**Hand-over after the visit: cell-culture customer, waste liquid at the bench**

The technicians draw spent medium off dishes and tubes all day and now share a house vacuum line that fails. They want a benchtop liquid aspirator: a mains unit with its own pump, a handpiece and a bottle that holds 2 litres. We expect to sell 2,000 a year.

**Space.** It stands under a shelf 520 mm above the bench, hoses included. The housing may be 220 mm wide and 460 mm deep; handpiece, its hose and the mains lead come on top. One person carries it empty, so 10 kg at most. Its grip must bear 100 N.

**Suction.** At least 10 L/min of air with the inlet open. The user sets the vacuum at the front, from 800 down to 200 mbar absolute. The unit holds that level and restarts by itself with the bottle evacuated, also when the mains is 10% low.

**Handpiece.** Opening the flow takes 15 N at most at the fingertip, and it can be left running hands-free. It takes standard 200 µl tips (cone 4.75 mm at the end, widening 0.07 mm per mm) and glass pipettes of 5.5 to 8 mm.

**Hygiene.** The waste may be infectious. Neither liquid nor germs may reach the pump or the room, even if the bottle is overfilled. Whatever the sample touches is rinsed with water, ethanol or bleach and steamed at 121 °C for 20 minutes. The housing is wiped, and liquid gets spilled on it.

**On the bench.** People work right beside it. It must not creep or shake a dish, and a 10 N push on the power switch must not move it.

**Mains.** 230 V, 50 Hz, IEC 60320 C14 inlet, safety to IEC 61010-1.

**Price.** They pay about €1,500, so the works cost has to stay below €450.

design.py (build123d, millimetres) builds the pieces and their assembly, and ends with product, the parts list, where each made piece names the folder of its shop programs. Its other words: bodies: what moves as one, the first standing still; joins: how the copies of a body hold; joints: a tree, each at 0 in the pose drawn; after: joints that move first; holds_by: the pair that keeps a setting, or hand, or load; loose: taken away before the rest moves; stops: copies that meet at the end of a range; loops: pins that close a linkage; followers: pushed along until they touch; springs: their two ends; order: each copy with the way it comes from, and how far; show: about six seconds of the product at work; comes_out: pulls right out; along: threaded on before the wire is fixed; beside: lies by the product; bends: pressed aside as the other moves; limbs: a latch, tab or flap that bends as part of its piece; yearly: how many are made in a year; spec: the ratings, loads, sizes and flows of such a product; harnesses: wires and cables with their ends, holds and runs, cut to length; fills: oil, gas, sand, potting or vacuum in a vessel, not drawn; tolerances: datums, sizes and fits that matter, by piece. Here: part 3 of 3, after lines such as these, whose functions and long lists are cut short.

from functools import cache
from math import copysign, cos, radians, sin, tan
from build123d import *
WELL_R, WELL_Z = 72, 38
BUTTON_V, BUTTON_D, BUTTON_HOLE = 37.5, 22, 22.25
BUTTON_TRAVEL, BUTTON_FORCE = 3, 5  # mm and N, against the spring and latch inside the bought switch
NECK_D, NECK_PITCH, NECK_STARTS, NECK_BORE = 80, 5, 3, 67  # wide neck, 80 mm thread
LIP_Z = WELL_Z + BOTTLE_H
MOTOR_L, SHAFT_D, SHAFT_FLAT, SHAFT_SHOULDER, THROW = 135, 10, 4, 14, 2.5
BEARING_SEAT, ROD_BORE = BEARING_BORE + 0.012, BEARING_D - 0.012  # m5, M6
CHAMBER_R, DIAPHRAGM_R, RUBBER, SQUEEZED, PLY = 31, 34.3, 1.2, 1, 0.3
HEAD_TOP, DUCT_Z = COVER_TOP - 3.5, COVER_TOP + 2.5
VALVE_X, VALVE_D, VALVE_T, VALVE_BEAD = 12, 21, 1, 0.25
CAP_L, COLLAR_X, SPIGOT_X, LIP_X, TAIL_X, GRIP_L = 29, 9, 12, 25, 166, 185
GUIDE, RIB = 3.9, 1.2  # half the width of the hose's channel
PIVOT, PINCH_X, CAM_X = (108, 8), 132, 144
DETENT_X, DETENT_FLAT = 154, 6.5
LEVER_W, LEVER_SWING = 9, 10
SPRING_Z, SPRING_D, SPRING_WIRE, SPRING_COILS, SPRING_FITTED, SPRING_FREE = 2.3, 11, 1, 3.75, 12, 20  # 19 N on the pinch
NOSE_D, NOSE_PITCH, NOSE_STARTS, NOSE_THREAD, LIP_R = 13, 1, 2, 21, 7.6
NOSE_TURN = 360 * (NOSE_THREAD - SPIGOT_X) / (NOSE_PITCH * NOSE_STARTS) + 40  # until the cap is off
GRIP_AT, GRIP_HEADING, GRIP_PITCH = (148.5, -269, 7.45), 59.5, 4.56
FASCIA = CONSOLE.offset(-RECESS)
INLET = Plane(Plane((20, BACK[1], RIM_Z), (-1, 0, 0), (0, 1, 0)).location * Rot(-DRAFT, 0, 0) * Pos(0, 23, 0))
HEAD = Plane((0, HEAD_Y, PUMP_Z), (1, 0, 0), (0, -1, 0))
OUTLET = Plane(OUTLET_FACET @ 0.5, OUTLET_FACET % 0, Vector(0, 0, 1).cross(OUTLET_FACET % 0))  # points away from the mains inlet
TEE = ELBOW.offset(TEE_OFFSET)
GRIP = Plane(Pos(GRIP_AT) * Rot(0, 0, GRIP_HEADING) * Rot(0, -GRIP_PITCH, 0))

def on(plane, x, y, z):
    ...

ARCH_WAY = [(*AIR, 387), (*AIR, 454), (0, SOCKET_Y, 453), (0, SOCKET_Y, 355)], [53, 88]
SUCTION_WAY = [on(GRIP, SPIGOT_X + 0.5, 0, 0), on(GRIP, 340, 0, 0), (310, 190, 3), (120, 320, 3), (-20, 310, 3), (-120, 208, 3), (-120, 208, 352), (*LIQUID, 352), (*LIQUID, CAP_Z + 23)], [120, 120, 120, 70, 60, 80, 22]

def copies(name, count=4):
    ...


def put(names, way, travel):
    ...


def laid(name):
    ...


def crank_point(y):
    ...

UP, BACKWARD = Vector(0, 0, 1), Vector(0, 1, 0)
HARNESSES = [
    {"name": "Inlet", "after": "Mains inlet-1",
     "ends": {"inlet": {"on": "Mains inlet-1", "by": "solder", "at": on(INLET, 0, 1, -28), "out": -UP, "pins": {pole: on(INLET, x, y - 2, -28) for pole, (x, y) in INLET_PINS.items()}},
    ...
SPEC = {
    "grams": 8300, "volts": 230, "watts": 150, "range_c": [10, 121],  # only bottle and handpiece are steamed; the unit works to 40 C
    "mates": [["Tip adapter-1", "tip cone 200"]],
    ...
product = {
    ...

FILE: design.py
    "joints": [
        {"name": "motor", "type": "hinge", "on": "frame", "moves": "crank", "at": crank_point(0), "axis": UP},
        {"name": "rod", "type": "hinge", "on": "crank", "moves": "rod", "at": crank_point(THROW), "axis": UP},
        {"name": "power", "type": "slide", "on": "frame", "moves": "button", "at": on(FASCIA, 0, BUTTON_V, 10), "axis": -FASCIA.z_dir, "range": [0, BUTTON_TRAVEL]},
        {"name": "arch", "type": "slide", "on": "frame", "moves": "arch", "at": ARCH_WAY[0][-1], "axis": UP, "range": [0, 150], "loose": True, "holds_by": ["Arch hose-1", "Hose nozzle-2"]},
        {"name": "hose", "type": "slide", "on": "bottle", "moves": "handpiece", "at": SUCTION_WAY[0][-1], "axis": UP, "range": [0, 12], "loose": True, "holds_by": ["Suction hose-1", "Liquid nozzle-1"]},
        {"name": "bottle", "type": "slide", "on": "frame", "moves": "bottle", "at": [0, 0, WELL_Z], "axis": UP, "range": [0, 130], "loose": True, "after": {"arch": 150}},
        {"name": "ring", "type": "screw", "on": "bottle", "moves": "ring", "at": [0, 0, LIP_Z], "axis": UP, "pitch": NECK_PITCH * NECK_STARTS, "range": [0, 380], "comes_out": True},
        {"name": "nose cap", "type": "screw", "on": "handpiece", "moves": "nose cap", "at": GRIP_AT, "axis": -GRIP.x_dir, "pitch": NOSE_PITCH * NOSE_STARTS, "range": [0, NOSE_TURN], "comes_out": True},
        {"name": "lever", "type": "hinge", "on": "handpiece", "moves": "lever", "at": on(GRIP, PIVOT[0], 0, PIVOT[1]), "axis": -GRIP.y_dir, "range": [0, LEVER_SWING]},
        {"name": "knob", "type": "hinge", "on": "handpiece", "moves": "knob", "at": on(GRIP, TAIL_X, 0, 0), "axis": GRIP.x_dir},
    ],
    "stops": [{"joint": "lever", "at": LEVER_SWING, "between": ["Lever-1", "Left shell-1"]}, {"joint": "power", "at": BUTTON_TRAVEL, "between": ["Power button-1", "Power switch-1"]}],
    "loops": [{"between": ["frame", "rod"], "type": "slot", "at": on(HEAD, 0, 0, RUBBER / 2 - THROW), "axis": UP, "along": BACKWARD}],
    "followers": [{"joint": "lever", "between": ["Lever-1", "Knob-1"], "toward": -1}, {"joint": "detent", "between": ["detent", "Knob-1"], "toward": -1}],
    "limbs": [*[{"name": name, "of": f"Flap valve-{k}", "box": [[-4.2, -4.2, -1], [4.2, 5.5, 2]], "at": on(HEAD, s * VALVE_X, 5.5, HEAD_TOP - VALVE_T / 2), "axis": [s, 0, 0], "range": [0, 8]}
                for k, s, name in ((1, 1, "inlet flap"), (2, -1, "outlet flap"))],
              {"name": "detent", "of": "Left shell-1", "box": [[DETENT_X - 3, -4, -DETENT_FLAT - 2], [DETENT_X + 3, 10.3, 0.5 - DETENT_FLAT]],
               "at": on(GRIP, DETENT_X, 10.3, -DETENT_FLAT - RIB / 2), "axis": GRIP.x_dir, "range": [0, 3.5]}],
    # Seals and hoses are drawn unsqueezed; at rest the lever flattens the hose to 2.1 on the anvil
    "bends": [*[[web, disc] for web in ("Diaphragm-1", "Diaphragm fabric-1") for disc in ("Clamping disc-1", "Disc screw-1", "Support disc-1")], ["Suction hose-1", "Lever-1"]],
    "beside": ["Pipette adapter-1", "Hose connector-1"],
    "springs": [{"copy": "Lever spring-1", "from": ["lever", on(GRIP, PINCH_X, 0, SPRING_Z)], "to": ["handpiece", on(GRIP, PINCH_X, 0, SPRING_Z + SPRING_FITTED)]}],
    "harnesses": HARNESSES,
    "tolerances": {"Connecting rod": {"features": [{"at": [ROD_BORE / 2, 0, 0], "size": "JS6"}]}},
    "fills": [{"in": "Bottle-1", "of": "water", "litres": 2}],
    "spec": SPEC,
    "order": [
        {"put": ["Floor plate-1"]},
        put([*copies("Standoff"), *copies("Earth stud", 2), "Capacitor stud-1"], -UP, 15), put(copies("Clinch nut"), UP, 10), put(copies("Foot"), -UP, 10), put(copies("Foot screw"), -UP, 25),
        put("Control board-1", UP, 20), put(copies("Board screw"), UP, 15), put("Capacitor-1", UP, 20), put("Capacitor nut-1", UP, 40),
        {"group": "pump", "steps": [
            {"put": ["Motor-1", "Motor shaft-1"]},
            put("Counterweight-1", -UP, 35), put("Set screw-2", BACKWARD, 15),
            {"group": "drive", "steps": [{"put": ["Connecting rod-1"]}, put(["Bearing outer ring-1", "Bearing inner ring-1"], -UP, 15), put("Eccentric-1", UP, 15)]},
            put("@drive", -UP, 30), put("Set screw-1", BACKWARD, 25),
            put("Crankcase-1", -UP, 50), put(copies("Motor screw"), UP, 25),
            # Rubber and disc are moulded round their inserts
            {"group": "web", "steps": [{"put": ["Diaphragm fabric-1"]}, put("Diaphragm-1", -BACKWARD, 10)]},
            {"group": "disc", "steps": [{"put": ["Disc screw-1"]}, put("Clamping disc-1", -BACKWARD, 10), put("@web", BACKWARD, 25), put("Support disc-1", BACKWARD, 20), put("Shim-1", BACKWARD, 10)]},
            put("@disc", -BACKWARD, 25), put("Pump head-1", -BACKWARD, 15), put(copies("Flap valve", 2), -BACKWARD, 10),
            put("Head cover-1", -BACKWARD, 20), put(copies("Head spacer"), -BACKWARD, 25), put("Backing plate-1", -BACKWARD, 15), put(copies("Head screw"), -BACKWARD, 40), put(copies("Pump mount"), -UP, 15),
            put("Inner hose-1", UP, 20), put("Sensor tee-1", -TEE.z_dir, 20), put("Stub hose-1", -TEE.z_dir, 20), put("Hose elbow-1", -TEE.z_dir, 20), put(["Stub hose-3", "Sensor hose-1"], UP, 20)]},
        put("@pump", UP, 50), put(copies("Mount nut"), -UP, 12), put(copies("Lock washer", 2), UP, 15), put(copies("Earth nut", 2), UP, 15),
        {"group": "housing", "steps": [
            {"put": ["Base-1"]}, put(copies("Panel insert"), FASCIA.z_dir, 10),
            {"group": "panel", "steps": [{"put": ["Touch panel-1"]}, put("Light guide-1", -FASCIA.z_dir, 5)]},
            put("@panel", FASCIA.z_dir, 10), {"put": ["Panel board-1"], "path": [-FASCIA.z_dir * 5, -UP * 110]}, put(copies("Panel screw"), -FASCIA.z_dir, 8),
            put(["Power switch-1", "Power button-1"], FASCIA.z_dir, 35), {"put": ["Switch nut-1"], "path": [-FASCIA.z_dir * 26, -UP * 40]},
            {"group": "tower", "steps": [{"put": ["Tower wall-1"]}, put("Earth stud-3", BACKWARD, 15), put("Outlet nozzle-1", OUTLET.z_dir, 35), put("Port nut-2", -OUTLET.z_dir, 30)]},
            put("Mains inlet-1", INLET.z_dir, 35), put("@tower", UP, 15), put(copies("Pillar"), -UP, 75), put("Lock washer-3", -BACKWARD, 15), put("Earth nut-3", -BACKWARD, 15)]},
        put("@housing", UP, 300), put([*copies("Pillar screw"), *copies("Base screw")], -UP, 15),
        laid("Exhaust hose-1"), put("Tower front-1", UP, 215),
        {"group": "lid", "steps": [
            {"put": ["Lid-1"]}, put("Inlet socket-1", UP, 35), put("Port nut-1", -UP, 35), put("O-ring-4", UP, 5), put("Hose nozzle-2", UP, 15),
            {"group": "sensor", "steps": [{"put": ["Sensor board-1"]}, put("Pressure sensor-1", -UP, 10)]},  # it is soldered with the other parts
            put("@sensor", -UP, 30), put(copies("Sensor screw", 2), -UP, 35)]},
        put("@lid", UP, 30), put(copies("Lid screw"), UP, 55), put("Silencer-1", OUTLET.z_dir, 20),  # the two hoses go on while the lid is still held up
        {"group": "bottle", "steps": [
            {"put": ["Bottle-1"]},
            {"group": "cap", "steps": [{"put": ["Cap insert-1"]}, put(copies("O-ring", 3), UP, 5), put(["Liquid nozzle-1", "Hose nozzle-1", "Port plug-1"], UP, 15),
                                       put("Non-return valve-1", -UP, 25), put("Dip tube-1", -UP, 15), put("Cap seal-1", -UP, 190)]},
            put("@cap", UP, 190), put("Screw ring-1", UP, 85), put("Stub hose-2", UP, 15), put("Filter-1", UP, 20)]},
        put("@bottle", UP, 310), put("Arch hose-1", UP, 20),
        {"group": "handpiece", "steps": [
            {"put": ["Left shell-1"]},
            put("Pivot pin-1", -GRIP.y_dir, 20), put("Lever-1", -GRIP.y_dir, 20), put("Knob-1", -GRIP.y_dir, 25), put("Lever spring-1", -GRIP.y_dir, 20), put("Right shell-1", -GRIP.y_dir, 20),
            laid("Suction hose-1"), put("Tip adapter-1", -GRIP.x_dir, 15), put("Nose cap-1", -GRIP.x_dir, 85)]},  # the hose is fed through the open valve, takes the adapter and is drawn back
        put("@handpiece", UP, 12), put("Pipette adapter-1", UP, 10), put("Hose connector-1", UP, 12),
    ],
    "show": [{"move": {"power": BUTTON_TRAVEL}, "seconds": 0.5}, {"light": True, "seconds": 0.5}, {"move": {"motor": 1440}, "seconds": 2, "steady": True},
             {"move": {"knob": 180}, "seconds": 1.5}, {"move": {"knob": 360}, "seconds": 1.5}],
}
